Plants that fill animal feed, seed and minerals into bags need a palletizer that takes bags from a high-level bagging line and builds square, stable pallets without hand lifting. The system turns and places each bag, supplies its own empty pallets, lays a film sheet on each one and delivers finished pallets on conveyors. It works two shifts a day in dusty, unheated halls. One fitter must be able to reach the high machinery safely.

It is a middle-priced machine: buyers compare quotes, but downtime costs them more. The maker is a medium-sized machinery builder with ordinary cutting, forming, machining, welding and coating, and has suppliers for castings, mouldings, forgings, drives, pneumatics and controls.

| Need | Target or limit |
|---|---|
| Production | 30 systems a year |
| Bag | 500 x 700 x 140 mm, up to 50 kg, three to a layer |
| Average rate, pallet changes included | at least 12 bags/min |
| Pallet | 1200 x 1000 x 162 mm, ISO 6780 |
| Finished pallet | up to 1500 kg and 2.1 m high |
| Bags past the pallet's edge | at most 20 mm |
| Bag line delivers at | 3600 mm above floor |
| Pallet line runs at | 490 mm above floor |
| Empty pallets | stack of ten, 28 kg each |
| Film roll | 1560 mm wide, 170 mm diameter |
| Space, infeed and guards included | 10 x 8.5 m, 5.2 m high |
| Empty mass | at most 7.5 t |
| Supply | 400 V three-phase, at most 25 kW; air at 6 bar |
| Safety | guards to ISO 13857; access to ISO 14122, with 2 kN on the platform and 1.5 kN on a step |

## Design

**Where should the height be bridged?**

The bags arrive at 3600 mm, but an empty pallet's deck lies at 490 + 162 = 652 mm. That is almost 3 m of height, and at 12 bags a minute I have 5 s a bag. A jointed arm or a gripper on a vertical axis would travel about 6 m up and down for the first layers. At 1.5 m/s that alone takes 4 s. So I keep the bag high and move the pallet instead. A head on a gantry lays three bags on two closed plates. The plates part, and the layer drops a short way onto a pallet that the lift holds just below. The lift then makes one small step per layer.

The lift needs 2300 mm of stroke to bring an empty pallet's deck to 2952 mm, 6 mm under the plates. A hydraulic ram under the table would need a pit of about that depth. Four hoist chains in the tower need none, and they leave the rollers at 490 mm.

**Lift**

Table and load weigh at most 280 + 1500 = 1780 kg, or 17.5 kN. Sixteen-tooth 16B sprockets move the chain 406 mm a turn, an effective radius of 64.7 mm. A 5.5 kW motor at 40:1 gives about 1410 N m, so 21.8 kN at 0.24 m/s. The margin of 4.3 kN lets the table press a layer flat against the plates. Each chain carries 4.4 kN. Two 50 mm shafts are linked by a fifth chain. The full table puts 1130 N m on them, so I buy an overspeed catch rated for 1500 N m. Four bolts lock the raised table for work beneath it.

**Gantry and head**

The bridge travels 1100 mm and the carriage 1600 mm. With about 340 kg of carriage, head and bag at mid-span, each 80 x 120 x 4 girder bends 1.4 mm over 2974 mm. The bridge is pulled at both ends, because an off-centre carriage would skew it on a single belt. The belts share a 42.4 mm torque tube. Under half the peak torque, 47 N m, its 3 m twist by 0.5 mm at the belt. A plain 30 mm shaft would give about 1.4 mm.

The bridge's 1.5 kW motor gives 980 N, and about 560 kg moves, so it accelerates at 1.8 m/s². A 740 mm trip takes some 1.3 s. The carriage's 2.2 kW motor gives 1100 N for its 340 kg. A 0.55 kW motor turns the head with 88 N m, and a quarter turn takes about as long as the trip. Geared asynchronous motors with their own inverters are enough here, and they cost less than servos.

In the head the bag runs against a fixed stop, two guides centre it and two flaps drop it. A pusher would have to clear the bag's full 700 mm; the flaps open in about a quarter of a second. Half of a 50 kg bag loads each flap with 245 N at 187 mm, 46 N m. The 63 mm cylinder holds it with 100 N m. The 3 mm hood has three 10 mm arches welded inside, because flange, walls and flap cylinders all load it.

**Squaring the layer**

Each plate slides 750 mm on 1020 N. Half a layer weighs about 740 N, so even a friction coefficient of 0.5 asks only 370 N. Two strippers hold the bags back. Below, three moving walls and two doors form a cage. Bars on the side walls close to 1000 mm; end wall and doors leave 1210 mm. The end wall can push with 2.8 kN, half on each door. A bag that lies across the pallet touches only the inner 150 mm of each door, 563 mm from its hinge. That asks 790 N m of a door drive rated 720, so the end wall's inverter must limit the push to 2.5 kN. The walls' worm gears lock themselves, so they hold without power.

**Pallets and film**

Forks enter the second pallet and lift the stack off the lowest. Ten pallets weigh 2.75 kN, and the fork carriage adds less than 1 kN. A 100 mm cylinder gives 4.7 kN and has a rod lock. Each 80 x 40 x 4 fork sees 1375 N at 620 mm, about 75 MPa. The film dispenser stands over the conveyor, so it adds no length. A driven nip feeds the sheet, two cylinders clamp it on a slotted anvil and a knife crosses 1700 mm.

The rollers are 80 mm thick at 107 mm pitch. A full pallet lies on about eleven, so each carries 1.3 kN.

**Making thirty a year**

Thirty systems do not pay for dies or moulds. Frames are sawn S235 tube, plates and covers are laser cut and bent, and most weldments are powder coated. This asks for mostly square cuts and for bolted joints between frames. Flaps, plates and centring guides are 304, because the bags rub along them and would wear paint off. The bridge's end plates are 15 mm S355, as they take the carriage's shock absorbers. Shafts that are welded are S355, the others C45; slide liners and lift guides are milled PA6. Welding distorts, so the slewing ring's seats and the flaps' pivot bores are machined afterwards. Motors, bearings, chains, belts, cylinders, rollers, mesh panels and controls are bought.

**Cables, assembly and service**

Power and bus run from inverter to inverter in five strings. Energy chains serve bridge, carriage and table. A slip ring with a rotary air union serves the head, whose turn is limited to 340 degrees, with a hard stop just beyond.

The tower is levelled first, then come lift table and shafts, the control cabinet, cage walls and doors, the lift chains, the plate units, and the gantry with its head. Platform, infeed, conveyors and separator, dispenser, fence and the line's own cabinet follow. The endless timing belts must go over their shafts before bearings and motors close the ends. A 68-degree ladder with 250 mm steps leads to the platform at 3250 mm.

**Check against the brief**

- Bag and pallet sizes: met, 700 + 500 = 1200 by 2 x 500 = 1000 mm. 50 kg: met, 46 of 100 N m at a flap. 1500 kg: the lift's drive carries it. The rollers' rating and the fatigue of the lift's shafts, which the fifth chain bends with 8.7 kN x 145 mm, must still be worked out.
- Rate: the head must not turn close to the infeed, so trip and quarter turn overlap only in part. Together they take about 1.7 s at rated torque and 1.4 s at the drives' peak. Two of them, 0.5 s intake, 0.2 s centring and 0.6 s drop make 4.1 to 4.7 s. If pallet changes add 0.5 s a bag, that gives 11.5 to 13 bags/min. 12 needs more than the rated torque, so the motors' heat over a cycle must be worked out, and larger ones fitted if it is too much. To be tested.
- Finished height: met, with about 2.4 m free above the rollers.
- Bags past the pallet's edge: the cage leaves at most 10 mm. The other 10 mm must cover the pallet's stopping error on the table, which isn't known yet and has to be calculated. Real bags are to be tested.
- Delivery heights: met, 3600 and 490 mm.
- Ten empty pallets: missed as it stands. Forks and cylinder carry them, but the load hangs in front of the forks' trolley. Its front wheels take 2.75 kN x 1170/500 = 6.4 kN from the pallets and about 1.7 kN from mast and forks, so 4 kN each, almost twice as much as the bridge's wheels. They need stronger rollers on thicker studs before release. Studs and lugs have to be worked out for 4 kN x 65 mm = 260 N m.
- Film roll: met; the cradle's rollers are 1928 mm long, and a 170 mm roll stays 76 mm under the hood.
- Space: met, about 8.8 x 7.5 m and 4.7 m high; with the fence's gate open, 8.0 m deep. If the ladder needs a landing, fence and floor space must be checked again.
- Mass: estimated at 5.8 t; adding up the pieces as drawn gives about 6.5 t. Both are under 7.5 t. To be weighed.
- Supply: met, 18.35 kW of motors and 0.48 kW of controls leave 6.2 of the 25 kW for losses, with air at 6 bar.
- Guards and access: mesh slots are 20 mm wide and the handrail stands 1.1 m above the deck. A step bends at about 80 MPa under 1.5 kN. Safety distances and the platform's 2 kN are to be calculated and tested. Access is not met yet: the opening at the ladder's head has no self-closing gate, and the single flight of 3250 mm must still be checked against the standard. Before release the opening must get a gate that opens only over the deck, with its hinges and swing worked out, and the flight must pass that check; if it fails, a landing must split it and will take more floor.
- Production of 30 a year: the processes suit it. Cost: not costed.
- Dusty, unheated halls, two shifts: not shown. The cabinets are IP55 but have no heater in the model yet, and wear life needs a sum. The lowest temperature must be asked of the buyer.

Some weak spots stay open. The bridge's polyurethane wheels carry up to an estimated 2.1 kN, near their limit, and are wear parts; their maker must confirm the load. A runaway carriage may bring about 720 J into two absorbers. Ordinary ones of 330 J would take only 660 J together, and the next size does not fit side by side. So carriage and bridge have emergency-stop absorbers of the same thread, each rated 450 J, a quarter above 720/2 = 360 J. With the carriage at one end, one of the bridge's takes about 380 J, and the motor's push has yet to be added. They must be inspected after a runaway. The model still has the weaker rollers and studs on the forks' trolley, and its ladder has neither gate nor landing. The controller must stop the head turning in its last 200 mm to the infeed, and keep the flaps shut over the top frame's beams. Many cable corners are tight and need elbows or a wider radius before release. The light posts' caps fit their consoles without play and must be cut narrower.

design.py (build123d, millimetres) builds the pieces and their assembly, and ends with product, the parts list, where each made piece names the folder of its shop programs. Part 1 of 9:

FILE: design.py
"""High-infeed bag palletizer with a positioning head, pallet separator, sheet dispenser and conveyors."""
import functools
import math
import re
from collections import namedtuple

from build123d import *


X, Y, Z = Vector(1, 0, 0), Vector(0, 1, 0), Vector(0, 0, 1)
HERE, HALF_TURN, OVER = Location(), Rot(0, 0, 180), Rot(180, 0, 0)
SIDES = (-1, 1)


def at(x, y, z, up=Z, along=None):
    """A place whose z points along `up` and whose x points along `along`."""
    return Location(Plane((x, y, z), along if along is not None else Y if abs(up.X) > 0.9 else X, up))


def on(frames, *places):
    """Each of the places in each of the frames."""
    return [frame * place for frame in (frames if isinstance(frames, list) else [frames]) for place in places]


def grid(across, deep, z=0):
    return [Pos(a * across / 2, b * deep / 2, z) for a in SIDES for b in SIDES]


def pair(across, z=0):
    return [Pos(a * across / 2, 0, z) for a in SIDES]


def up(z):
    return Pos(0, 0, z)


def lean(foot, head):
    """The place of a strut: z from foot to head, x in the upright plane through both."""
    way = (Vector(head) - Vector(foot)).normalized()
    return at(*foot, way, way.cross(Z).cross(way))


# ---------------------------------------------------------------- materials and standard sizes
S235, S355, DC01, C45, V2A = "mild steel S235", "structural steel S355", "steel DC01", "steel C45", "stainless steel 304"
CREAM, BLUE, BLACK, GREY, YELLOW = "#ece9da paint", "#1f4aa8 paint", "#1b1c1e paint", "#c9d0d6 paint", "#f2c200 plastic"
PITCH = {4: 0.7, 5: 0.8, 6: 1, 8: 1.25, 10: 1.5, 12: 1.75, 16: 2, 18: 1, 20: 1.5, 22: 1.5, 32: 1.5, 33: 1.5}  # from M18: fine threads
CLEAR = {4: 4.5, 5: 5.5, 6: 6.6, 8: 9, 10: 11, 12: 13.5, 16: 17.5, 22: 22.5}  # ISO 273; 22.5: IEC 60947-5-1
COARSE = {6: 7, 8: 10}  # ISO 273, coarse series: for the wide bolt patterns of the cabinets
HEXAGON = {4: (7, 2.8, 3.2), 5: (8, 3.5, 4.7), 6: (10, 4, 5.2), 8: (13, 5.3, 6.8), 10: (16, 6.4, 8.4),
           12: (18, 7.5, 10.8), 16: (24, 10, 14.8)}  # flats, head, nut
KEYS = {25: (8, 7, 4, 32), 30: (8, 7, 4, 32), 50: (14, 9, 5.5, 50), 60: (18, 7, 4.8, 50)}  # DIN 6885 by shaft: width, height, depth in the shaft, length
SET_SCREW_L, SLIP = 10, 0.04  # SLIP comes off keys and the shaft ends of geared motors
KEYWAY_D10 = 0.08  # over the key's nominal width, in a hub that slides on (DIN 6885, 8 D10)
EDGE_BREAK = 0.3  # on the cut edges of sheet that hands reach
SPACERS = {8: (13, 9), 10: (16, 11), 12: (20, 14), 16: (24, 18)}  # outside and bore of what is welded into a tube where a bolt passes
RIVET_NUT_D, RIVET_NUT_L = 9, 14  # every M6 thread in a tube's wall is a blind rivet nut
SHAFT_D, STUB_D, LIFT_SHAFT_D = 30, 25, 50
PALLET = (1200, 1000, 162)  # ISO 6780
PALLET_BOARD = 22
BAG = (500, 700, 140)  # three make a layer of the pallet's size

# Tubes and bars: width, height, wall (0: solid)
TUBE_120, TUBE_100, TUBE_80, TUBE_60, TUBE_40 = (120, 120, 4), (100, 100, 4), (80, 80, 4), (60, 60, 4), (40, 40, 3)
THIN_60, THIN_40, THIN_30, THICK_40 = (60, 60, 3), (40, 40, 2), (30, 30, 2), (40, 40, 4)

# Chains (ISO 606) and toothed belts (T20)
Chain = namedtuple("Chain", "pitch roller inner outer height link pin lug")  # link, pin, lug: width, bolts and reach of an attachment link
CHAIN_10B, CHAIN_16B = Chain(15.875, 10.16, 9.65, 13.3, 14.7, 17, 5, 16), Chain(25.4, 15.88, 17, 25.4, 21, 32, 8, 24)
BELT_PITCH, BELT_W, BELT_BACK, BELT_TOOTH = 20, 32, 3, 5
PULLEY_TEETH, ROLLER_TEETH, PLATE_TEETH, LIFT_TEETH = 20, 11, 28, 16  # every chain closes with an even number of pitches
PULLEY_R = PULLEY_TEETH * BELT_PITCH / math.tau
PLATE_R = PLATE_TEETH * CHAIN_10B.pitch / math.tau
LIFT_R = LIFT_TEETH * CHAIN_16B.pitch / math.tau
MODULE, PINION_TEETH, BACKLASH, RACK_BAR = 3, 24, 0.2, (30, 30, 0)
PINION_R = MODULE * PINION_TEETH / 2

# Hubs: bore, outside, end beyond the middle of the teeth, place of the set screw
Hub = namedtuple("Hub", "bore d end screw")
ROLLER_HUB, PINION_HUB, PLATE_HUB = Hub(STUB_D, 42, 27, 19), Hub(STUB_D, 50, 37, 27), Hub(SHAFT_D, 60, 28, 17)
PULLEY_HUB, LIFT_HUB, SPINDLE_HUB = Hub(SHAFT_D, 60, 42, 31), Hub(LIFT_SHAFT_D, 85, 44, 29), Hub(60, 90, 42, 31)

# Bearing units UCP206, UCP210 and UCFL206
Pillow = namedtuple("Pillow", "height length width bolts thread foot body ring")
PILLOW_30 = Pillow(42.9, 165, 48, 121, 12, 17, 31, Hub(SHAFT_D, 44, 26, 21))
PILLOW_50 = Pillow(57.2, 206, 60, 159, 16, 21, 38, Hub(LIFT_SHAFT_D, 64, 33, 26))
FLANGE_L, FLANGE_W, FLANGE_T, FLANGE_H, FLANGE_BOLTS, FLANGE_RING = 148, 80, 14, 28, 117, 15

# Track rollers and idlers
TRACK_D, TRACK_W, TRACK_RIM, TRACK_OUT, TRACK_PLAY, STUD_L = 80, 36, 96, 65, 0.4, 20
IDLER_PAD = (60, 15)
TAKE_UP, CHAIN_TAKE_UP, DRUM_TAKE_UP = 12, 50, 50  # slots of the turn drive, the conveyor drives and the tail drum
# Idlers: wheel from the seat, length of the core, its eccentricity and its journal. Half a turn takes up a pair of a chain's links
Idler = namedtuple("Idler", "middle length eccentric journal")
BELT_IDLER, PLATE_IDLER, LIFT_IDLER = Idler(23, 52, 8, 35), Idler(56.5, 67, 8, 35), Idler(25, 36, 13, 45)
SHIM = (80, 50, 4)  # a pack of leaves, made up on assembly to between 0 and 8
MOUNT_D, MOUNT_RIM, MOUNT_T, MOUNT_L = 30, 4, 12, 17  # heavy gear units ride on their shafts, and rubber bushes take the torque
ABSORBER_D, ABSORBER_L, ABSORBER_STROKE, ABSORBER_LUG_T, ABSORBER_OUT = 33, 112, 50, 20, 34
BUFFER_D, BUFFER_H, LUG_T, LUG_OUT = 40, 30, 15, 66
SHELF, CLAMP_BOLTS, CLAMP_T = (120, 60, 25), (80, 46), 12  # belt clamps

# Geared motors: half the case, its depth, motor diameter and length, flange bolts, their thread,
# output diameter, length of a solid output (0: hollow), side of the inverter (0: back)
Gear = namedtuple("Gear", "half depth d length bolts thread shaft stub inverter")
ROLLER_GEAR = Gear(65, 125, 160, 310, (90, 90), 8, STUB_D, 72, 0)
WALL_GEAR = Gear(50, 115, 140, 290, (70, 70), 8, STUB_D, 85, 1)
CENTRING_GEAR = WALL_GEAR._replace(stub=61)
SMALL_GEAR = WALL_GEAR._replace(shaft=SHAFT_D, stub=0)
PLATE_GEAR = Gear(70, 130, 160, 320, (100, 70), 8, SHAFT_D, 0, 0)
TURN_GEAR = PLATE_GEAR._replace(inverter=1)
BRIDGE_GEAR = Gear(85, 150, 180, 380, (130, 64), 12, SHAFT_D, 0, 0)
CARRIAGE_GEAR = Gear(85, 160, 200, 420, (120, 120), 10, SHAFT_D, 86, 1)
LIFT_GEAR = Gear(130, 190, 260, 560, (50, 220), 12, LIFT_SHAFT_D, 0, 1)
DOOR_GEAR = Gear(78, 190, 160, 320, (110, 100), 12, LIFT_SHAFT_D, 0, 0)
COLLAR = 18  # of a hollow output, behind the case
MOTOR_RPM, OVERLOAD, AIR_BAR = 1400, 1.5, 6

# Air cylinders (ISO 15552): bore, end caps, length less the stroke, stroke, rod, pin, its length, rear eye, rod eye
Ram = namedtuple("Ram", "bore cap body stroke rod pin seat tail head")
FLAP_RAM = Ram(63, 75, 121, 100, 20, 16, 20, 32, 101)
FORK_RAM = Ram(100, 110, 248, 250, 25, 20, 25, 41, 128)  # with its rod lock
TROLLEY_RAM = FLAP_RAM._replace(stroke=1000)

# ---------------------------------------------------------------- tower
TOWER_X, TOWER_Y, TOWER_TOP = 1200, 1040, 3130
COLUMN = (120, 120, 5)
COL_X, COL_Y = TOWER_X - COLUMN[0] / 2, TOWER_Y - COLUMN[1] / 2
IN_X, IN_Y = TOWER_X - COLUMN[0], TOWER_Y - COLUMN[1]
FOOT_W, FOOT_T, CAP_T = 250, 20, 20
SILL, SILL_Z = (120, 100, 4), 120
SILL_TOP = SILL_Z + SILL[1] / 2
MID_BEAM, MID_Z = (100, 180, 4), 2530
MID_TOP = MID_Z + MID_BEAM[1] / 2
MID_X, MID_Y = TOWER_X - MID_BEAM[0] / 2, TOWER_Y - MID_BEAM[0] / 2
HEAD_BEAM_Z = TOWER_TOP - TUBE_120[1] / 2
GUIDE_COLUMN, GUIDE_X = (80, 120, 4), 760
CABLE_WAY_D, CABLE_WAYS = 30, on([at(0, 0, z, X) for z in (2270, 2390)], *pair(60))  # the cables run on behind the side panels
BAY = GUIDE_X - GUIDE_COLUMN[0] / 2
BRACE_X, LOW_BEAM_Z, TIE_Z = -1160, 1060, 110
BRACE = ((BRACE_X, 700, LOW_BEAM_Z + 40), (BRACE_X, -770, MID_Z - 90))
BRACE_FACE = Plane(lean(*BRACE)).x_dir
HALF_BRACE = (tuple((Vector(BRACE[0]) + Vector(BRACE[1])) / 2 + BRACE_FACE * 40), (BRACE_X, 680, MID_Z - 90))
CORNERS = [(a, b) for b in SIDES for a in SIDES]
PANEL_T, PANEL_FOOT, PANEL_X = 2, 70, (705, 1110)
CABINET, CABINET_Z, CABINET_Y, CABINET_BOLTS = (1400, 200, 1220), 850, -1085, 1000
FRONT = at(0, -TOWER_Y, 0, -Y)
SIDE_PANELS = [FRONT * Pos(PANEL_X[0], 0, 0), FRONT * at(-PANEL_X[0], 0, PANEL_T, -Z, -X)]
PANEL_ROWS, COLUMN_SCREW_X, PANEL_COLUMNS = (300, 1350, 2380), 1098, (-640, 0, 640)
SEAT_TUBE, SEAT_Z, LINTEL_Z = (120, 60, 4), CABINET_Z - 30, CABINET_Z + CABINET[2] + SHIM[2] + THICK_40[1] / 2
PANE, PANES = (160, 130), [Pos(-380, 390, 0), Pos(-310, 660, 0)]  # sight windows in the lower panel

# ---------------------------------------------------------------- roller conveyors
ROLLER_D, ROLLER_PITCH, ROLLER_Z = 80, 107, 450
SIDE_T, SIDE_TOP, SIDE_FOOT, SIDE_FLANGE = 5, 25, -95, 38  # from the rollers' axes
AXLE_D, AXLE_FLATS, AXLE_OUT, AXLE_FLOAT = 20, 14, 7, 3  # grooved at both ends, each axle ties the sides together
DRIVE_DROP, DRIVE_BACK, DRIVE_IN, SNUB = 250, 220, 45, (5, 145)  # the snub idler stands over the drive and wraps the chain round it
Section = namedtuple("Section", "x rollers half legs wall chain", defaults=(SIDE_T, 545))
ENTRY = Section(-4041, 14, 600, (-680, 680))
FEED = Section(-1952, 25, 600, (-800, 470))
TABLE = Section(0, 11, 540, (-520, 520), 10, 517)  # its "legs" are the arms of the lift
EXIT = ENTRY._replace(x=1365, legs=(*ENTRY.legs, -60))
SECTIONS = {"entry": ENTRY, "feed": FEED, "exit": EXIT, "table": TABLE}
FIXED = [ENTRY, FEED, EXIT]
LEG_W, LEG_T, LEG_FOOT, LEG_BOLT, CROSS_Z = 110, 4, 30, 95, 180
LEG_BOLTS = [Pos(0, z, 0) for z in (-10, 25)]
LEGS = [Pos(s.x + x, 0, 0) * side * Pos(0, -s.half, 0) for s in FIXED for x in s.legs for side in (HERE, HALF_TURN)]
ROLLER_DRIVES = [at(s.x + s.legs[1] - DRIVE_BACK, s.chain - DRIVE_IN, ROLLER_Z - DRIVE_DROP, Y, -X) for s in SECTIONS.values()]
GEAR_PLATE_T = 10
GUARD_SLOT = 1  # the chain guards hang on slots, so much longer than wide
DUCT, DUCT_X, DUCT_Y, DUCT_Z = (60, 60, 2), (-3280, -2530), -770, 230
PALLET_GUIDE_L, PALLET_GUIDE_BOLTS, PALLET_PLAY = 600, 420, 5
PALLET_GUIDES = on(Pos(-1100, 0, ROLLER_Z - 66), *on([HERE, HALF_TURN], at(0, -FEED.half - LUG_T, 0, -Y)))
CHANNEL = (1400, 100, 40)  # cable channels

# ---------------------------------------------------------------- pallet separator
STACK_X, STACK_Z, STACKED, WAITING_X = -4060, 720, 5, -1610
SEPARATOR = Pos(STACK_X, 0, 0)
MAST_X, MAST_Y, MAST_FOOT, MAST_TOP = 505, 660, 105, 2540
SPIGOT, SPIGOT_L, SPIGOT_BOLTS = (70, 70, 8), 300, (115, 245)
TROLLEY_Y, TROLLEY_WHEELS = (605, 1225), (670, 1170)
TRACK_Y, TRACK_T, SLEEPER_T, SLEEPERS = (-625, 2230), 6, 10, (-550, 800, 2180)
TRACK_Z = SLEEPER_T + TRACK_T + TRACK_D / 2
WHEEL_SEAT = MAST_X - 40 - STUD_L
TRACK_WEB = WHEEL_SEAT - TRACK_OUT - TRACK_W / 2 - TRACK_T - 4.8  # the bends of the track centre the wheels
TROLLEY_ROLLERS = on(SEPARATOR, *[at(a * WHEEL_SEAT, y, TRACK_Z, X * -a, Y * b) for a in SIDES for b, y in zip(SIDES, TROLLEY_WHEELS)])
FORK, FORK_X, FORK_L = (80, 40, 4), 320, 1070
FORK_Z = STACK_Z + PALLET[2] - 2 * PALLET_BOARD - FORK[1] / 2
RACK_PAD, RACK_PAD_BOLTS = (80, 36, 15.6), 50  # keeps a rack in mesh, and the forks between the mast's legs
FORK_SEAT, FORK_WHEEL_Z = MAST_X - TUBE_80[0] / 2 - TRACK_PLAY - RACK_PAD[2] - SHIM[2], (820, 1320)
FORK_CHEEKS = on(SEPARATOR, *[at(a * FORK_SEAT, MAST_Y, 0, X * a, Y * a) for a in SIDES])
FORK_WHEEL_Y, FORK_PADS = (TUBE_80[1] + TRACK_D) / 2, [Pos(0, z, 0) * Rot(0, 0, 90) for z in (980, 1265)]
FORK_ROLLERS = on(FORK_CHEEKS, *[Pos(b * FORK_WHEEL_Y, z, 0) for z in FORK_WHEEL_Z for b in SIDES])
YOKE_Z, GUSSET_T, RAM_LUG, PUSH_Z = FORK_Z + (FORK[1] + TUBE_80[1]) / 2, 8, 60, 145
PUSH_Y = MAST_Y - TROLLEY_RAM.tail - TROLLEY_RAM.body - TROLLEY_RAM.stroke - TROLLEY_RAM.head
HOIST_Y, HOIST_Z = MAST_Y + 100, MAST_FOOT + 80 + RAM_LUG
HOIST_TOP = HOIST_Z + FORK_RAM.tail + FORK_RAM.body + 2 * FORK_RAM.stroke + FORK_RAM.head
PUSH_PINS = on(SEPARATOR, *[at(TROLLEY_RAM.seat / 2, y, PUSH_Z, -X, way) for y, way in ((PUSH_Y, Z), (MAST_Y, -Y))])
RAM_PINS = on(SEPARATOR, *[at(FORK_RAM.seat / 2, HOIST_Y, z, -X, way) for z, way in ((HOIST_Z, Z), (HOIST_TOP, Y))])

# ---------------------------------------------------------------- sheet dispenser (x, z from the nip)
NIP_X, NIP_Z, NIP_D, DISPENSER_Y, CHEEK_T = -2680, 800, 60, 1024, 8
DISPENSER = at(NIP_X, 0, NIP_Z, -Y)
DISPENSER_LEG, DISPENSER_LEG_X, DISPENSER_LEG_Y, DISPENSER_TOP = (140, 120, 4), -2500, COL_Y, 1150
CHEEK = [(-220, -70), (-70, -70), (-70, -150), (110, -150), (110, 350), (25, 385), (25, 450), (-40, 450), (-20, 150), (-220, 150)]
HOOD = [(40, 395), (10, 630), (-130, 630), (-190, 598), (-155, 395)]
HOOD_BOLTS = [Pos(x, 425, 0) for x in (-22, 8)]
CRADLE, FILM_D, FILM_L = [(-175, 130), (-75, 130)], 170, 1560
FILM_AT = (-125, 130 + math.sqrt((FILM_D / 2 + NIP_D / 2) ** 2 - 50 ** 2))
NIP_SQUEEZE = 0.5  # of the rubber, set in slots
FREE_ROLLERS = [Pos(x, z, 0) for x, z in CRADLE + [(NIP_SQUEEZE - NIP_D / 2, 0)]]
JUNCTION_Z, JUNCTION_BOLTS, FOOT_BOLTS = (640, 880), 180, 190
CHEEK_STAY, CHEEK_SLIT = Pos(55, 275, 0) * Rot(0, 0, 90), Pos(6, 148, 0) * Rot(0, 0, -77)
CUTTER_AT, CUTTER_STROKE, KNIFE_Z = Pos(88, -102, 0), 1700, -67
ANVIL_X, ANVIL_T, LIP, LIP_GAP, FILM_CLAMP_STROKE = 6, 3, (24, 12), 15, 20  # two lips press the film on the slotted anvil, above and below the knife
FILM_CLAMP = DISPENSER * Pos(ANVIL_X - LIP_GAP - LIP[0], KNIFE_Z, 0)
FILM_RAMS = [at(ANVIL_X + ANVIL_T, KNIFE_Z, b * 935, X) for b in SIDES]
CLAMPER_BORE, CLAMPER_ROD, CLAMPER_W, CLAMPER_L, CLAMPER_BOLTS = 32, 12, 46, 53, 32.5  # bolts as in ISO 21287
COLLAR_HUB = Hub(NIP_D, 110, 20, 10)
ROLL_COLLARS = on(DISPENSER * FREE_ROLLERS[1], up(FILM_L / 2 + 2), up(-FILM_L / 2 - 2 - COLLAR_HUB.end))
NIP_DRIVE = DISPENSER * at(NIP_D / 2, 0, -DISPENSER_Y - CHEEK_T, Z, -Y)
NIP_BEARING = DISPENSER * at(NIP_D / 2, 0, DISPENSER_Y, -Z, Y)

# ---------------------------------------------------------------- lift
LIFT_STROKE, LIFT_Z, LIFT_CHAIN_X, LINK_CHAIN_X = 2300, 2800, 860, -905
LIFT_RAIL, LIFT_RAIL_Z = (30, 25, 0), (75, 2660)
LIFT_Y = IN_Y - LIFT_RAIL[1] - PILLOW_50.height
LIFT_CENTRES = 106 * CHAIN_16B.pitch
LIFT_SHAFT_X = (-955, 910)
LIFT_SHAFTS = [at(0, b * LIFT_Y, LIFT_Z, X, Z) for b in SIDES]
LIFT_WHEELS = on(LIFT_SHAFTS, up(-LIFT_CHAIN_X), up(LIFT_CHAIN_X), up(LINK_CHAIN_X) * OVER)
LIFT_PILLOWS = [at(a * GUIDE_X, b * LIFT_Y, LIFT_Z, X, Z * b) for a, b in CORNERS]
LIFT_GEAR_X = BAY - MOUNT_T - MOUNT_RIM
LIFT_CATCH, LIFT_DRIVE = (at(LIFT_GEAR_X, b * LIFT_Y, LIFT_Z, X, Y * b) for b in SIDES)
LIFT_KEYS, LIFT_GEAR_KEY = (18 - LIFT_CHAIN_X, LIFT_CHAIN_X + 18, LINK_CHAIN_X - 18), (LIFT_GEAR_X - LIFT_GEAR.depth / 2, 160)  # places; place and length
LIFT_IDLERS = [at(a * (LIFT_CHAIN_X + LIFT_IDLER.middle), b * LIFT_Y, LIFT_Z - LIFT_CENTRES, X * -a, Y * b) for a, b in CORNERS]
RIDER_D, RIDER_L, RIDER_Y, RIDER_SLOT, RIDER_T = 50, 120, 680, 100, 10  # two riders press the link chain's slack strand down
RIDER_Z = LIFT_Z + LIFT_R + (CHAIN_16B.height + RIDER_D) / 2
RIDERS = [at(LIFT_SHAFT_X[0] - 5, b * RIDER_Y, RIDER_Z, X) for b in SIDES]
LOCKS, LOCK_STROKE = [at(a * (BAY - 32), b * IN_Y, 2330, Y * -b, X * a) for a, b in CORNERS], 65  # shot under the raised table for work beneath it
RESISTOR = at(520, TOWER_Y + 15, MID_Z, Y)
TABLE_TUBE = (60, 80, 5)
ARM_Z = ROLLER_Z + SIDE_FOOT - TABLE_TUBE[1] / 2
BEARER_Z = ARM_Z - TABLE_TUBE[1]
SHOE, SHOE_Z, SHOE_BOLTS, SHOE_PLAY, SHOE_SLOT, UPRIGHT_T = (80, 60, 32), (-115, 85), 52, 0.75, 8, 12  # each shoe is set to its rail by slots and shims
SHOE_FLOOR = IN_Y - LIFT_RAIL[1] - LIFT_Y - TABLE_TUBE[0] / 2 - UPRIGHT_T - SHIM[2] - SHOE_PLAY
UPRIGHTS = [at(a * GUIDE_X, b * (LIFT_Y + TABLE_TUBE[0] / 2), BEARER_Z, Y * b, X * -b) for a, b in CORNERS]
LIFT_LINKS, ANCHOR_T = [at(a * LIFT_CHAIN_X, b * LIFT_Y + LIFT_R, BEARER_Z, X * a, Z * a) for a, b in CORNERS], 12
LIFT_BUFFERS = [at(a * 400, b * (IN_Y - LUG_OUT), BEARER_Z - 40 - BUFFER_H, Z, Y * b) for a, b in CORNERS]
TABLE_BRACKETS = [at(x, LIFT_Y + TABLE_TUBE[0] / 2 - 12, BEARER_Z + TABLE_TUBE[1] / 2, -Y) for x in (60 - BAY, 440)]  # the top switch's flag, the energy chain's end

# ---------------------------------------------------------------- stacking cage
CAGE_Z, WALL_T, WALL_LIP = (1070, 2900), 3, 40
SLIDE_Z, SLIDE_X = MID_TOP + TUBE_100[1] / 2, 330
SLEEVE_L, LINER_L, LINER_RIM = 250, 30, 5
LINER_PLAY, LINER_FLOAT = 1.6, 6  # one arm of a wall guides it, the other floats sideways
LINER_SEAT = TUBE_100[0] - 2 * TUBE_100[2] - 0.8  # slips into the sleeve, and is pegged by a screw
LINER_SCREWS = [at(0, -TUBE_100[1] / 2, z, -Y) for z in (LINER_L / 2, SLEEVE_L - LINER_L / 2)]
PRESS_BAR = (60, 80, 3)  # squares the top layer to the pallet while its wall stands clear of the table
SIDE_IN = PALLET[1] / 2 + PRESS_BAR[0]
Wall = namedtuple("Wall", "half face close open")  # half its width, its face from the beam's middle, travel in and out
SIDE_WALL, END_WALL = Wall(480, 390, 200, 100), Wall(600, 456, 204, 76)  # their faces differ by seven pitches of the rack
WALLS = [SIDE_WALL, SIDE_WALL, END_WALL]
WALL_SEATS = [Pos(0, -MID_Y, SLIDE_Z), Pos(0, MID_Y, SLIDE_Z) * HALF_TURN, Pos(-MID_X, 0, SLIDE_Z) * Rot(0, 0, -90)]
WALLS_SHUT = [MID_Y - SIDE_WALL.face - SIDE_IN] * 2 + [MID_X - END_WALL.face - PALLET[0] / 2]
WALL_STUD, WALL_RIBS = (80, 60, 3), (0, -750, -1500)
WALL_BACK = WALL_T + WALL_STUD[1]
WALL_FACES = [seat * Pos(0, wall.face, 0) for seat, wall in zip(WALL_SEATS, WALLS)]
WALL_SLEEVES = on(WALL_SEATS, *[at(a * SLIDE_X, -MID_BEAM[0] / 2, 0, Y) for a in SIDES])
HAT_T, HAT_H, HAT_BOLTS = 6, 105, 236
RACK_PAD_AT = at(85 - HAT_T, 0, 0, -X)
WALL_DRIVES = on(WALL_SEATS, at(0, 0, 70, -Z))
DOOR_FACE, DOOR_W, DOOR_SWING, DOOR_ARM_Z, DOOR_ARM_T = 610, 400, 135, 550, 15
PAD_T = 15
HINGE_Y, DOOR_Z = LIFT_Y, sum(CAGE_Z) / 2
DOOR_OUT, DOOR_EDGE = DOOR_FACE - COL_X, 200 - HINGE_Y  # each leaf swings within its own half, clear of the other
DOORS = [Pos(COL_X, -HINGE_Y, DOOR_Z) * OVER, Pos(COL_X, HINGE_Y, DOOR_Z)]
DOOR_GEAR_Z, DOOR_BEARING_Z = 1040, (1380, 2580)
DOOR_DRIVES = [Pos(COL_X, b * HINGE_Y, DOOR_GEAR_Z) for b in SIDES]
DOOR_SHAFTS = [DOOR_DRIVES[0], DOOR_DRIVES[1] * HALF_TURN]
DOOR_PILLOWS = [at(COL_X, b * HINGE_Y, z, Z, X * -b) for b in SIDES for z in DOOR_BEARING_Z]

# ---------------------------------------------------------------- sliding plates (z from the middle of the guides)
PLATE_Z, PLATE_STROKE, GUIDE_END, GUIDE_T, GUIDE_FLANGE = 3035, 750, -2220, 5, 65
PLATE_RAIL, PLATE_RAIL_Y = (20, 40, 0), 880
GUIDE_HALF = TRACK_D / 2 + TRACK_PLAY + PLATE_RAIL[1] + GUIDE_T
CASSETTES = [up(PLATE_Z), up(PLATE_Z) * HALF_TURN]
CHANNELS = on(CASSETTES, HERE, OVER)
GUIDE_BOLTS = (-400, -COL_X)
PLATE_L, PLATE_HALF, PLATE_T, PLATE_RIBS = 890, 795, 4, (-25, -160, -500, -860)
BAR_T, BAR_X, BAR_Z, PLATE_WHEELS = 20, (-900, -135), (-75, 35), (-260, -840)
PLATE_ROLLERS, PLATE_FLOATERS = (on(CASSETTES, *[at(x, b * (PLATE_HALF + BAR_T), -TRACK_PLAY, Y * b) for x in PLATE_WHEELS])
                                 for b in (1, -1))  # grooved wheels guide one side; on the other, plain ones float
STOP_BAR, PLATE_STOPS = (40, 20, 0), (PLATE_WHEELS[0] + 60, PLATE_WHEELS[1] - PLATE_STROKE - 60)
PLATE_IDLER_X, PLATE_CENTRES = -95, 123 * CHAIN_10B.pitch
PLATE_SHAFT_X = PLATE_IDLER_X - PLATE_CENTRES
PLATE_CHAIN_Y = IN_Y - GUIDE_T - IDLER_PAD[1] - PLATE_IDLER.middle
PLATE_SHAFTS = on(CASSETTES, at(PLATE_SHAFT_X, 0, 0, Y))
PLATE_SPROCKETS = on(PLATE_SHAFTS, up(PLATE_CHAIN_Y) * OVER, up(-PLATE_CHAIN_Y))
PLATE_KEYS = (PLATE_CHAIN_Y - 12, 12 - PLATE_CHAIN_Y, IN_Y + PLATE_GEAR.depth / 2)
PLATE_DRIVES = on(PLATE_SHAFTS, up(IN_Y) * OVER)
PLATE_BEARINGS = on(PLATE_SHAFTS, up(GUIDE_T - IN_Y))
PLATE_IDLERS = on(CHANNELS, at(PLATE_IDLER_X, IN_Y - GUIDE_T - IDLER_PAD[1], 0, -Y, Z))
PLATE_LINKS = on(PLATE_SHAFTS, *[at(93.5 * CHAIN_10B.pitch, PLATE_R, b * PLATE_CHAIN_Y, Z * b, X * -b) for b in (1, -1)])
PLATE_ANCHOR_T = PLATE_CHAIN_Y - CHAIN_10B.link / 2 - PLATE_HALF - BAR_T
STRIPPER_X, STRIPPER_T, STRIPPER_HOLES = -605, 5, range(-570, -851, -70)  # holds the layer back while the plate leaves, set to the pallet
END_TUBE, END_TUBE_Z = (40, 80, 3), -33
END_BLOCKS = on(CASSETTES, *[at(GUIDE_END + END_TUBE[0], b * (IN_Y - GUIDE_T - 30), END_TUBE_Z, X, Z) for b in SIDES])

# ---------------------------------------------------------------- top frame and gantry
PORTAL_X, PORTAL_Y, PORTAL_TOP, POST_CAP = 1630, (-COL_Y, 1150), 4310, 6
PORTAL_IN = PORTAL_X - TUBE_120[0] / 2
DECK_BEAM_Z, PORTAL_Z = TOWER_TOP + TUBE_120[1] / 2, PORTAL_TOP - TUBE_120[1] / 2
PORTAL_SPAN = (PORTAL_Y[0] + 60, PORTAL_Y[1] - 60)
KNEE = ((1230, 0, DECK_BEAM_Z + 60), (PORTAL_IN, 0, 3620))
RAIL, RAIL_SINK = (20, 20, 0), 14
BRIDGE_RAIL_SCREWS, CARRIAGE_RAIL_SCREWS = range(-880, 921, 450), range(-1440, 1441, 480)
BRIDGE_Y, BRIDGE_ENDS = 368, (-560, 540)
CARRIAGE_X, CARRIAGE_END = -500, 800
GIRDER, GIRDER_Y, GIRDER_Z = (80, 120, 4), 340, 4340
BRIDGE = Pos(0, BRIDGE_Y, GIRDER_Z)
TRUCK_X, TRUCK_T, TRUCK_HALF, TRUCK_Z, BOSS_D = 1487, 15, 390, (-240, 82), 45
BOSS_L = PORTAL_X - TRACK_OUT - TRUCK_X - TRUCK_T
TRUCKS = on(BRIDGE, at(TRUCK_X, 0, 0, X, Y), at(-TRUCK_X, 0, 0, -X, -Y))
TRUCK_WHEELS = [Pos(a * 350, PORTAL_TOP + RAIL[1] + TRACK_D / 2 - GIRDER_Z, TRUCK_T) for a in SIDES]
TRUCK_KEEPERS = [Pos(a * 300, PORTAL_TOP - TUBE_120[1] - TRACK_D / 2 - TRACK_PLAY - GIRDER_Z, TRUCK_T) for a in SIDES]
BRIDGE_FLOATERS, BRIDGE_ROLLERS = (on(truck, *on(TRUCK_WHEELS, up(BOSS_L))) for truck in TRUCKS)  # plain wheels on the right rail, grooved on the left
BRIDGE_KEEPERS = on(TRUCKS, *on(TRUCK_KEEPERS, up(BOSS_L)))
BRIDGE_BELT_X, BRIDGE_CENTRES = PORTAL_IN - IDLER_PAD[1] - BELT_IDLER.middle, 112 * BELT_PITCH
CROSS_SHAFT_Y = PORTAL_Y[1] + 60 + LIFT_RAIL[1] + PILLOW_30.height
CROSS_SHAFT = at(0, CROSS_SHAFT_Y, PORTAL_Z, X, -Y)
BRIDGE_GEAR_X = PORTAL_X + 60 + MOUNT_T + MOUNT_RIM
BRIDGE_DRIVE = at(BRIDGE_GEAR_X, CROSS_SHAFT_Y, PORTAL_Z, -X, -Z)
BRIDGE_PULLEYS = on(CROSS_SHAFT, up(BRIDGE_BELT_X) * OVER, up(-BRIDGE_BELT_X))
CROSS_KEYS = (BRIDGE_BELT_X, -BRIDGE_BELT_X, BRIDGE_GEAR_X + BRIDGE_GEAR.depth / 2)
TORQUE_TUBE, TORQUE_HALF, JOURNAL_IN = (42.4, 30.4), 1480, 1400
CROSS_PILLOWS = [at(a * (PORTAL_X - 15), CROSS_SHAFT_Y, PORTAL_Z, X * -a, Z * a) for a in SIDES]
BRIDGE_IDLERS = [at(a * (PORTAL_IN - IDLER_PAD[1]), CROSS_SHAFT_Y - BRIDGE_CENTRES, PORTAL_Z, X * -a, Z) for a in (1, -1)]
BUFFER_Z, STRIKER_Y = GIRDER_Z + TRUCK_KEEPERS[1].position.Y, TRUCK_KEEPERS[1].position.X + BOSS_D / 2 + LUG_T
STRIKERS = [at(a * (TRUCK_X + TRUCK_T + TUBE_60[0] / 2), BRIDGE_Y + b * STRIKER_Y, BUFFER_Z, Y * b) for a, b in CORNERS]
BRIDGE_BUFFERS = [at(a * (PORTAL_IN - ABSORBER_OUT), end + b * (STRIKER_Y + BUFFER_H), BUFFER_Z, Y * -b, X * a)
                  for b, end in zip(SIDES, BRIDGE_ENDS) for a in SIDES]
BELT_UNDER = PULLEY_R + BELT_BACK / 2
CARRIAGE_CENTRES, CARRIAGE_GEAR_Y = 132 * BELT_PITCH, 483
GIRDER_BACK = GIRDER_Y + GIRDER[0] / 2
CARRIAGE_BELT_Y = GIRDER_BACK + IDLER_PAD[1] + BELT_IDLER.middle
CARRIAGE_DRIVE = BRIDGE * at(CARRIAGE_CENTRES / 2, CARRIAGE_GEAR_Y, 0, -Y, -X)
CARRIAGE_PULLEY = CARRIAGE_DRIVE * up(CARRIAGE_GEAR_Y - CARRIAGE_BELT_Y) * OVER
CARRIAGE_IDLER = BRIDGE * at(-CARRIAGE_CENTRES / 2, GIRDER_BACK + IDLER_PAD[1], 0, Y, Z)
TRAY, TRAY_T, TRAY_Z, BULKHEAD_T = (1360, 840), 3, 4110, 15
CARRIAGE = Pos(CARRIAGE_X, BRIDGE_Y, TRAY_Z)
TRAY_H = GIRDER_Z - BELT_UNDER - SHELF[2] - TRAY_Z
BULKHEAD_X = TRUCK_X - BUFFER_H - CARRIAGE_END
HANGER_W = 110
HANGER_X = BULKHEAD_X - BULKHEAD_T - HANGER_W / 2
TRAY_NOTCH = (-320, 60)  # the tray's rear side is the shorter
RIB_L = TRAY_NOTCH[0] + BULKHEAD_X - BULKHEAD_T
HANGERS = on(CARRIAGE, *[at(x, b * (GIRDER_Y - TRACK_OUT), 0, Y * b, X * -b)
                         for b, left in zip(SIDES, (-HANGER_X, TRAY_NOTCH[0] + BULKHEAD_T + HANGER_W / 2)) for x in (left, HANGER_X)])
TOW_Y, TOW_Z, TOW_OUT = -260, 458, 220  # the arms that pull the energy chains
TOW_FOOT, TOW_BOLTS = (100, 60, 10), 72
HANGER_WHEEL = Pos(0, GIRDER_Z + GIRDER[1] / 2 + RAIL[1] + TRACK_D / 2 - TRAY_Z, 0)
HANGER_KEEPER = Pos(0, GIRDER_Z - GIRDER[1] / 2 - TRACK_D / 2 - TRACK_PLAY - TRAY_Z, 0)
TRUCK_BUFFERS = on(Pos(0, -204, 0) * OVER, *pair(56))
CARRIAGE_BUFFERS = on(TRUCKS, *TRUCK_BUFFERS)
BRIDGE_CLAMPS = [at(a * (TRUCK_X + TRUCK_T + SHELF[1] / 2), BRIDGE_Y + BELT_PITCH / 2, PORTAL_Z - BELT_UNDER, Z, Y) for a in (1, -1)]
CARRIAGE_CLAMP = CARRIAGE * Pos(0, CARRIAGE_BELT_Y, TRAY_H + SHELF[2])

# ---------------------------------------------------------------- head (its mouth points to -x; z from the flaps' hinges)
RING_D, RING_BORE, RING_RACE, RING_H, RING_STEP = 295, 160, 228, 35, 3  # both rings are flush, RING_STEP under the tray
RING_PLATE, RING_PILOT, RING_FIT = (360, 420, 20), 3, 0.2  # the rings' seats and pilots are milled after welding
OUTER_BOLTS, INNER_BOLTS = list(PolarLocations(135, 6)), list(PolarLocations(92, 6))
RING_PLATE_HOLDS, FLANGE_HOLDS = grid(300, 360), grid(80, 80)  # tooling holes
RING_PLATE_T, HEAD_FLANGE_T, SPINDLE_BORE, SPINDLE_L, SPINDLE_KEY, STOP_R = 10, 12, 42, 197, 140, 175
TURN_RANGE, TURN_CENTRES, TURN_BELT_Z, PEDESTAL_H = (-240, 100), 27 * BELT_PITCH, 80, 400
PEDESTAL_W = 2 * (BULKHEAD_X - BULKHEAD_T - TURN_CENTRES)  # its legs back the bulkhead that the absorbers strike
STOP_PIN, LOBE_T, TURN_STOP = (20, 40), 10, Rot(0, 0, sum(TURN_RANGE) / 2 + 180) * Pos(STOP_R, 0, 0)
TURN_DRIVE = CARRIAGE * Pos(TURN_CENTRES, 0, PEDESTAL_H) * OVER
TURN_SHAFT = CARRIAGE * Pos(TURN_CENTRES, 0, TRAY_T)
TURN_KEYS = (TURN_BELT_Z - TRAY_T, PEDESTAL_H + TURN_GEAR.depth / 2)
SLIP_HUB, SLIP_D, SLIP_Z, SLIP_LUG = Hub(SPINDLE_HUB.bore, 90, 24, 12), 110, (32, 152), Pos(0, -88, 0)
SLIP_RING = CARRIAGE * up(TURN_BELT_Z + SPINDLE_HUB.end + 1)
FLAP_Z, FLAP_Y, FLAP_SWING, FLAP_X, FLOOR_Z, RIB_T = 3520, 312, 80, (-500, 376), -20, 10
HEAD = Pos(CARRIAGE_X, BRIDGE_Y, FLAP_Z)
HEAD_HALF, HEAD_T, HEAD_REAR, STOP_X = 340, 3, 405, 300
HEAD_IN = HEAD_HALF - HEAD_T
ROOF_Z = TRAY_Z - RING_H - RING_STEP - HEAD_FLANGE_T - FLAP_Z
HEAD_FOOT, EAVE_Z, ROOF_HALF = 15, 400, 200
STOP_T, BEAD_Z, BEAD_DEPTH = 4, 55, 25  # a V is folded across the stop where the bags strike it
HEAD_LIP = 25  # folded outward along the lower edges of the walls
HEAD_SECTION = [(HEAD_IN + HEAD_LIP, HEAD_FOOT + HEAD_T), (HEAD_HALF, HEAD_FOOT + HEAD_T), (HEAD_HALF, EAVE_Z), (ROOF_HALF, ROOF_Z)]  # one half
MOUTH = [(-545, 25), (-440, 300), (-130, 370)]
ARCH_X, ARCH_DEPTH, ARCH_LEG, ARCH_FOOT = 69, 45, 28, 110  # two arches under the flange, between its bolts, carry roof and walls
MOUTH_RIBS, FLAPS, LEVER_RIBS = (on(HEAD, *[at(x, b * FLAP_Y, 0, X * -b, Y * -b) for b in SIDES])  # x toward the middle, y up
                                 for x in (FLAP_X[0] - RIB_T / 2, sum(FLAP_X) / 2, FLAP_X[1] + RIB_T / 2))
LEVER = Pos(FLAP_RAM.stroke / 2 / math.tan(math.radians(FLAP_SWING / 2)), FLAP_RAM.stroke / 2, 0)
RAM_Y, RAM_Z = FLAP_Y - LEVER.position.X, LEVER.position.Y
RAM_TOP = RAM_Z + FLAP_RAM.tail + FLAP_RAM.body + FLAP_RAM.stroke + FLAP_RAM.head
BUSH_RIM, FLAP_BUSH_RIM, END_PLAY, VALVE_BOLTS = 1.5, 1, 0.4, 112
FLAP_SPINE = Pos(190, FLOOR_Z - 2 - THIN_30[1] / 2, 0)  # a tube under the middle of the load
FLAP_PINS = on(HEAD, *[at(x + a * (RIB_T + FLAP_BUSH_RIM + END_PLAY), b * FLAP_Y, 0, X * -a, Y * b) for b in SIDES for a, x in zip(SIDES, FLAP_X)])
GAP, GAP_RANGE, ROD_D, ROD_X, ROD_Z, PINION_X = 560, (250, 600), 20, (-270, 200), 270, -150
SLIDER_D, SLIDER_BORE, SLIDER_IN, SLIDER_OUT = 32, 23, GAP_RANGE[0] / 2, HEAD_IN - GAP_RANGE[1] / 2
SLIDERS = on(HEAD, *[at(x, b * GAP / 2, ROD_Z, Y * b) for b in SIDES for x in ROD_X])
CENTRING_DRIVE = HEAD * Pos(PINION_X, 0, ROD_Z + CENTRING_GEAR.stub - 15) * OVER

# ---------------------------------------------------------------- infeed belt (y, z from the drive drum)
INFEED_Y, INFEED_Z, INFEED_HALF, DRUM_D, DRUM_CENTRES, DRUM_L = 1185, 3538, 330, 120, 3400, 600
DRUM_BORE = DRUM_D - 10
DRUM_CROWN, DRUM_TAPER = 0.7, DRUM_L / 3  # the outer thirds fall by so much on the radius, which centres the belt
INFEED = Pos(0, INFEED_Y, INFEED_Z)
INFEED_T, INFEED_SIDE, INFEED_PAST, CARRY_T = 3, (-85, 312), 90, 2
INFEED_MID = INFEED * Pos(0, DRUM_CENTRES / 2, 0)
INFEED_SIDES = on(INFEED_MID, *on([HERE, HALF_TURN], Pos(INFEED_HALF, 0, 0)))
DRUMS = [INFEED * at(0, y, 0, X, Y) for y in (0, DRUM_CENTRES)]
INFEED_DRIVE = DRUMS[0] * up(INFEED_HALF) * OVER
DRUM_RINGS = [DRUMS[0] * up(-INFEED_HALF) * OVER, DRUMS[1] * up(-INFEED_HALF) * OVER, DRUMS[1] * up(INFEED_HALF)]
DRUM_BEARINGS = on(DRUM_RINGS, Rot(0, 0, 90))
BED_BOLTS, TRESTLE_Y, TRESTLE_X = (-1200, -400, 400, 1200), 1150, 353
NOSE_BOLTS, TAKE_UP_SCREW_L = (-40, 90), 90
STAND_X, STAND_Y, STAND_TUBE = MAST_X + TUBE_80[0], 4650, (80, 100, 3)
STAND_Z, STAND_START = DECK_BEAM_Z, PORTAL_Y[1] + 60 + GEAR_PLATE_T
STAND_UNDER, SPLICE_Z, STAND_TIE_Z = STAND_Z - 50, 2430, 2190
STAND_KNEE = ((0, STAND_Y - 50, 2520), (0, 3850, STAND_UNDER))
STAND_DIAGONAL = ((-420, STAND_Y, 330), (420, STAND_Y, STAND_TIE_Z - 30))

# ---------------------------------------------------------------- platform and ladder
DECK_Z, DECK_T, FASCIA_Z, HANDRAIL_Z, KNEE_RAIL_Z = 3250, 4, (3150, 3350), 4360, 3860
DECK_X, DECK_Y, WALK_X, WALK_Y = (-100, 1560), -1954, -1624, -1334
UNDER_DECK = DECK_Z - DECK_T
JOIST_Z, JOIST_X, LEDGER_T = UNDER_DECK - TUBE_60[1] / 2, (-70, 340, 750, 1160, 1520), 10
LEDGER, KNEE_RAIL = (LEDGER_T, 100, 0), (40, 60, 2)
LEDGER_BOLTS, LEDGER_Z = (-1400, -500, 130, 950, 1400), 3190
POST_X, POST_Y = (WALK_X + 24, DECK_X[0] + 20, DECK_X[1] - 24), (WALK_Y + 30, DECK_Y + 24, -TOWER_Y - 24)
RAIL_POSTS = [(POST_X[0], POST_Y[0]), (POST_X[1], POST_Y[0]), (POST_X[1], POST_Y[1]), (POST_X[2], POST_Y[1]), (POST_X[2], POST_Y[2])]
STRUT_Z = 2270
STRUT = ((JOIST_X[3], -TOWER_Y - PAD_T - 10, STRUT_Z), (JOIST_X[3], -1890, JOIST_Z - 30))
LADDER_ANGLE, LADDER_X, LADDER_Y, STRINGER, TREAD_RISE, TREADS = 68, -1550, (-1930, -1356), (80, 40, 3), 250, 12
LADDER_RUN = 1 / math.tan(math.radians(LADDER_ANGLE))
STRINGER_LINE = ((LADDER_X, 0, 8), (LADDER_X + (UNDER_DECK - 8) * LADDER_RUN, 0, UNDER_DECK))
GRIP_OFF, GRIP_SPAN, GRIP_LINKS = 310, (700, 4570), (760, 3440)  # square to the stringer and along it
LADDER_MID, LADDER_W = sum(LADDER_Y) / 2, LADDER_Y[1] - LADDER_Y[0]

# ---------------------------------------------------------------- guards and controls
FENCE_H, FENCE_FOOT, MESH_Z, MESH_FRAME, MESH_PITCH = 2110, 8, (140, 2050), 20, (22, 100)  # slots of 20 ask for 120 to the hazard (ISO 13857)
WIDE, MEDIUM, NARROW, OVERHEAD = 1270, 850, 500, 1630  # from post to post
MESH_BOLTS, OVERHEAD_FOOT = (300, 1200, 1900), 1080
GATE_X, GATE_Y, BACK_Y, LEFT_X, INNER_X, RIGHT_Y = (-2440, -1300), -2070, 2300, -5400, -1340, -1110
EXIT_X = 2720
WIDE_BAYS = ([Pos(x, BACK_Y, 0) for x in (LEFT_X, -4130, -2360, -1090)] + [at(LEFT_X, BACK_Y - k * WIDE, 0, Z, Y) for k in (1, 2)]
             + [Pos(EXIT_X - k * WIDE, BACK_Y, 0) for k in (2, 1)] + [at(EXIT_X, BACK_Y - WIDE, 0, Z, Y)])  # the last three close the rear
MEDIUM_BAYS = [at(GATE_X[0], GATE_Y, 0, Z, Y), at(LEFT_X, BACK_Y - 2 * WIDE - MEDIUM, 0, Z, Y), Pos(1340, RIGHT_Y, 0)]
NARROW_BAYS = [Pos(-2860, BACK_Y, 0), at(INNER_X, -1200, 0, Z, Y), Pos(1340 + MEDIUM, RIGHT_Y, 0)]
OVERHEAD_BAY = at(INNER_X, -700, 0, Z, Y)
KICK_PLATE = at(LEFT_X + WIDE, BACK_Y + 30, MESH_BOLTS[0], Y, -X)  # keeps feet from the trolley
FILLER, FILLER_W = MEDIUM_BAYS[2] * Pos(-30, 0, 0), 150  # shuts the gap between fence and tower
CABLE_CHANNELS = ([Pos(s.x + sum(s.legs) / 2, 110, CROSS_Z + 30) for s in (ENTRY, FEED)]
                  + [MEDIUM_BAYS[2] * at((MEDIUM + NARROW) / 2, 30, MESH_BOLTS[0], Y)])
CHANNEL_BOLTS = [Pos(x - (MEDIUM + NARROW) / 2, 0, 0) for x in (0, MEDIUM, MEDIUM + NARROW)]
BAYS = [(bay, span) for bays, span in ((WIDE_BAYS, WIDE), (MEDIUM_BAYS, MEDIUM), (NARROW_BAYS, NARROW), ([OVERHEAD_BAY], OVERHEAD)) for bay in bays]
FENCE_POSTS = [Pos(x, y, 0) for x, y in sorted({(round(p.position.X), round(p.position.Y)) for bay, span in BAYS for p in (bay, bay * Pos(span, 0, 0))}
                                               | {(GATE_X[1], GATE_Y)})]
HEADER, GATE_W, GATE_SWING = (40, 30, 2), GATE_X[1] - GATE_X[0] - 60, 110
HINGE_BOLTS, LOCK_BOLTS = [z + dz for z in MESH_BOLTS[::2] for dz in (-40, 0)], [MESH_BOLTS[1] - 150, MESH_BOLTS[1]]
GATE = Pos(GATE_X[0] + 40, GATE_Y - 42, 0)

LIGHT_TUBE, CONSOLE_Z, CONSOLE_D, CURTAIN_Z = (140, 140, 4), 1250, 60, (440, 1100)
AIM = Rot(0, 0, -2.6)  # sender and receiver face each other
LIGHT_POSTS = [Pos(-5410, -1280, 0) * AIM * HALF_TURN, Pos(-2570, -1410, 0) * AIM, Pos(3030, -2370, 0) * HALF_TURN,
               at(EXIT_X, RIGHT_Y + 185, 0, Z, -Y), at(EXIT_X, BACK_Y - WIDE - 185, 0, Z, Y)]
CURTAINS = LIGHT_POSTS[:2] + LIGHT_POSTS[3:]  # a pair across the loading bay and a pair across the exit; the third post carries only buttons
POST_STOP = at(TUBE_120[0] / 2, 0, 720, X, Z)  # under the carriage's path
PLATFORM_STOP = Pos(-PORTAL_X, PORTAL_Y[0], TOWER_TOP) * POST_STOP
CONSOLE_BOLTS = [at(a * 72, 45, z, X * a) for a in SIDES for z in (1300, 2050)]
CURTAIN_BOLTS = [at(-76, 0, z, -X) for z in (CURTAIN_Z[0] - 15, CURTAIN_Z[1] + 15)]
BUTTONS = [at(x, 70 + CONSOLE_D, z, Y) for x, z in ((0, 1540), (22, 1650), (-22, 1650), (22, 1605), (-22, 1605))]
BUTTON_PLATE, BUTTON_PLATE_AT = (116, 440, 2), at(0, LIGHT_TUBE[1] / 2 + CONSOLE_D, 1520, Y)
BUTTON_PLATE_SCREWS = on([Pos(0, y, 0) for y in (-205, -180, 0, 180, 205)], *pair(100))
BUTTON_POSTS, MUTING_HOLES = LIGHT_POSTS[:3:2], range(450, 1151, 100)  # a row of holes for setting muting sensors and mirrors
SIGNAL = Pos(-PORTAL_X, PORTAL_Y[0] - 25, PORTAL_TOP)
CABINET_AT = at(0, CABINET_Y, CABINET_Z, -Y)  # x across, y up, z out of the door
CABINET_STUDS, CABINET_STUD_L = (1260, 1080), 16  # four M8 studs on the back wall carry the mounting plate
DOOR_T, DIN_ROWS, DIN_L = 20, (950, 600, 250), 1200
DIN_RAILS = on(CABINET_AT, *[Pos(0, y, 10 - CABINET[1]) for y in DIN_ROWS])
GLANDS, MAINS_GLAND = [at(x, CABINET[2], -140, Y) for x in (*range(-630, 379, 126), -567, -441, -315, 630)], at(504, CABINET[2], -140, Y)
BREAKER, CONTACTOR, SUPPLY_UNIT = (54, 90, 75, 3), (55, 115, 130, 4), (90, 125, 125, 6)  # width, height, depth, terminals in a row
PLC, RELAY, STRIP = (240, 100, 80, 16), (112, 100, 115, 10), (300, 70, 50, 12)
FUSES = (36, 90, 75, 2)
CASE_EARTH, DOOR_EARTHS = at(560, 2, -130, Y), [at(a * 520, 150, DOOR_T - 6, -Z) for a in SIDES]  # earth studs
PLATE_EARTH, FRAME_EARTH = Pos(558, 0, 1), at(BAY - LUG_OUT, -COL_Y, 2200, Y, X)
SCREEN_AT, SWITCH_AT, STOP_AT = Pos(-260, 810, DOOR_T), Pos(390, 530, DOOR_T), Pos(-330, 540, DOOR_T)
LINE_CABINET, LINE_Z = (1200, 300, 1210), 810
LINE_FLOOR_BOLTS = (800, 200)
LINE_AT = at(2850, -1650, LINE_Z, -X, -Y)
LINE_GLANDS, LINE_MAINS = ([at(x, 0, -170, -Y) for x in xs] for xs in ((-300, -200, -100), (100, 300)))
LINE_SCREEN, LINE_SWITCH = Pos(-300, 790, DOOR_T), Pos(260, 570, DOOR_T)
LINE_BUTTONS = [Pos(x, y, DOOR_T) for x, y in ((-400, 570), (-300, 570), (-200, 570), (-300, 470))]
STAND_COVER, STAND_COVER_SCREWS = (1060, 660), list(GridLocations(500, 600, 3, 2))
STAND_COVER_AT = Pos(0, -LINE_Z / 2, 0)
TRAY_L, TRAY_BOLTS, PORTAL_TRAY_Z = 1500, 1200, -10  # wire cable trays
WIRE_TRAYS = on(CASSETTES, at(GUIDE_END + END_TUBE[0], 0, END_TUBE_Z - 20, X, Y)) + [
    BRIDGE * at(0, -GIRDER_BACK, 30, -Y), at(PORTAL_X + 60, 0, PORTAL_Z + PORTAL_TRAY_Z, X, Y)]
AIR_UNIT, DUMP_PLUG = at(-COL_X, TOWER_Y + PAD_T, 1400, Y, Z), Pos(12, 70, 110)

# Sensors look along their z
BRIDGE_SENSORS = [at(PORTAL_X + 60, y, PORTAL_TOP + 25, -X, -Y) for y in (-850, 610, 835)]
CARRIAGE_SENSORS = on(BRIDGE, *[at(x + math.copysign(HANGER_X, x), -GIRDER_BACK, 110, Y, -X) for x in (-430, 430, 740)])  # see the front wheels' studs
PLATE_SENSORS = on(CASSETTES, *[at(x, PLATE_HALF + 8, -GUIDE_HALF, Z, -X) for x in (-1600, -150)])
LIFT_SENSORS = [at(-200, IN_Y - 6, SILL_TOP + 45, -Y), at(60 - BAY, IN_Y - 6, 2670, -Y, -Z)]
CHAIN_SENSORS = [at(a * LIFT_CHAIN_X, b * (MID_Y - 40), MID_TOP + 80, Y * -b, X * b) for a, b in CORNERS]  # each sees its hoist chain while it is taut
WALL_SENSORS = [seat * at(-SLIDE_X - TUBE_100[0] / 2, shut - wall.close - 75, 0, X, -Z)  # each sees its arm while table and pallet can pass
                for seat, wall, shut in zip(WALL_SEATS, WALLS, WALLS_SHUT)]
DOOR_SENSORS = [at(TOWER_X + 20, b * (HINGE_Y + 52), DOOR_Z - DOOR_ARM_Z + 20, -Z, X * b) for b in SIDES]  # see the arms of the open doors
TURN_SENSOR, CENTRING_SENSOR = Pos(0, STOP_R, TRAY_T + RING_PLATE_T - 6) * OVER, at(40, HEAD_HALF, 200, -Y, -X)
EYES = [at(-720, -FEED.half, ROLLER_Z + 70, Y, -X), Pos(3.5 * ROLLER_PITCH, 80 + TABLE.wall - TABLE.half, ROLLER_Z + SIDE_FOOT + SIDE_T + 6),
        INFEED * at(INFEED_HALF, 700, 130, -X, -Y), HEAD * at(120, HEAD_HALF, 80, -Y, -X)]
PALLET_EYES = [Pos(s.x + k * ROLLER_PITCH, 95 - s.half, ROLLER_Z + SIDE_FOOT + SIDE_T + 6)  # look up at separator, dispenser and exit
               for s, k in zip(FIXED, (5, -6.5, 5))]
STACK_EYE = at(200, IN_Y + 10, CAGE_Z[1] + 30, -Y, -X)  # finds the top of the stack, between walls and plates
# The switches' faces stand 3 to 4 from their targets
SWITCHES = {name: on(places, up(proud)) for name, places, proud in (
    ("bridge", BRIDGE_SENSORS, 3), ("plate", PLATE_SENSORS, 7.4), ("lift down", LIFT_SENSORS[0], 42), ("lift up", LIFT_SENSORS[1], 54),
    ("chain", CHAIN_SENSORS, 33), ("wall", WALL_SENSORS, 7), ("door", DOOR_SENSORS, 9), ("carriage", CARRIAGE_SENSORS, 15),
    ("turn", CARRIAGE * TURN_SENSOR, 14), ("centring", HEAD * CENTRING_SENSOR, 32))}

# ---------------------------------------------------------------- bill of materials
PIECES = {}
BASE = (Align.CENTER, Align.CENTER, Align.MIN)
CUT = Mode.SUBTRACT


def listed(entry):
    """Enters the piece that a make_ function builds in the bill of materials."""
    def enter(maker):
        once = functools.cache(maker)
        once.title = re.sub(r"\bm(?=\d)", "M", maker.__name__[5:].replace("_", " ").capitalize())
        PIECES[once.title] = entry if "bought" in entry else {"folder": maker.__name__[5:], **entry}
        return once
    return enter


def made(finish=CREAM, material=S235):
    return listed({"material": material, "finish": finish})


def bought(name, kg=None, finish="zinc steel", material="steel", **more):
    return listed({"bought": name, **({"finish": finish, "material": material, "grams": round(kg * 1000)} if kg else {}), **more})
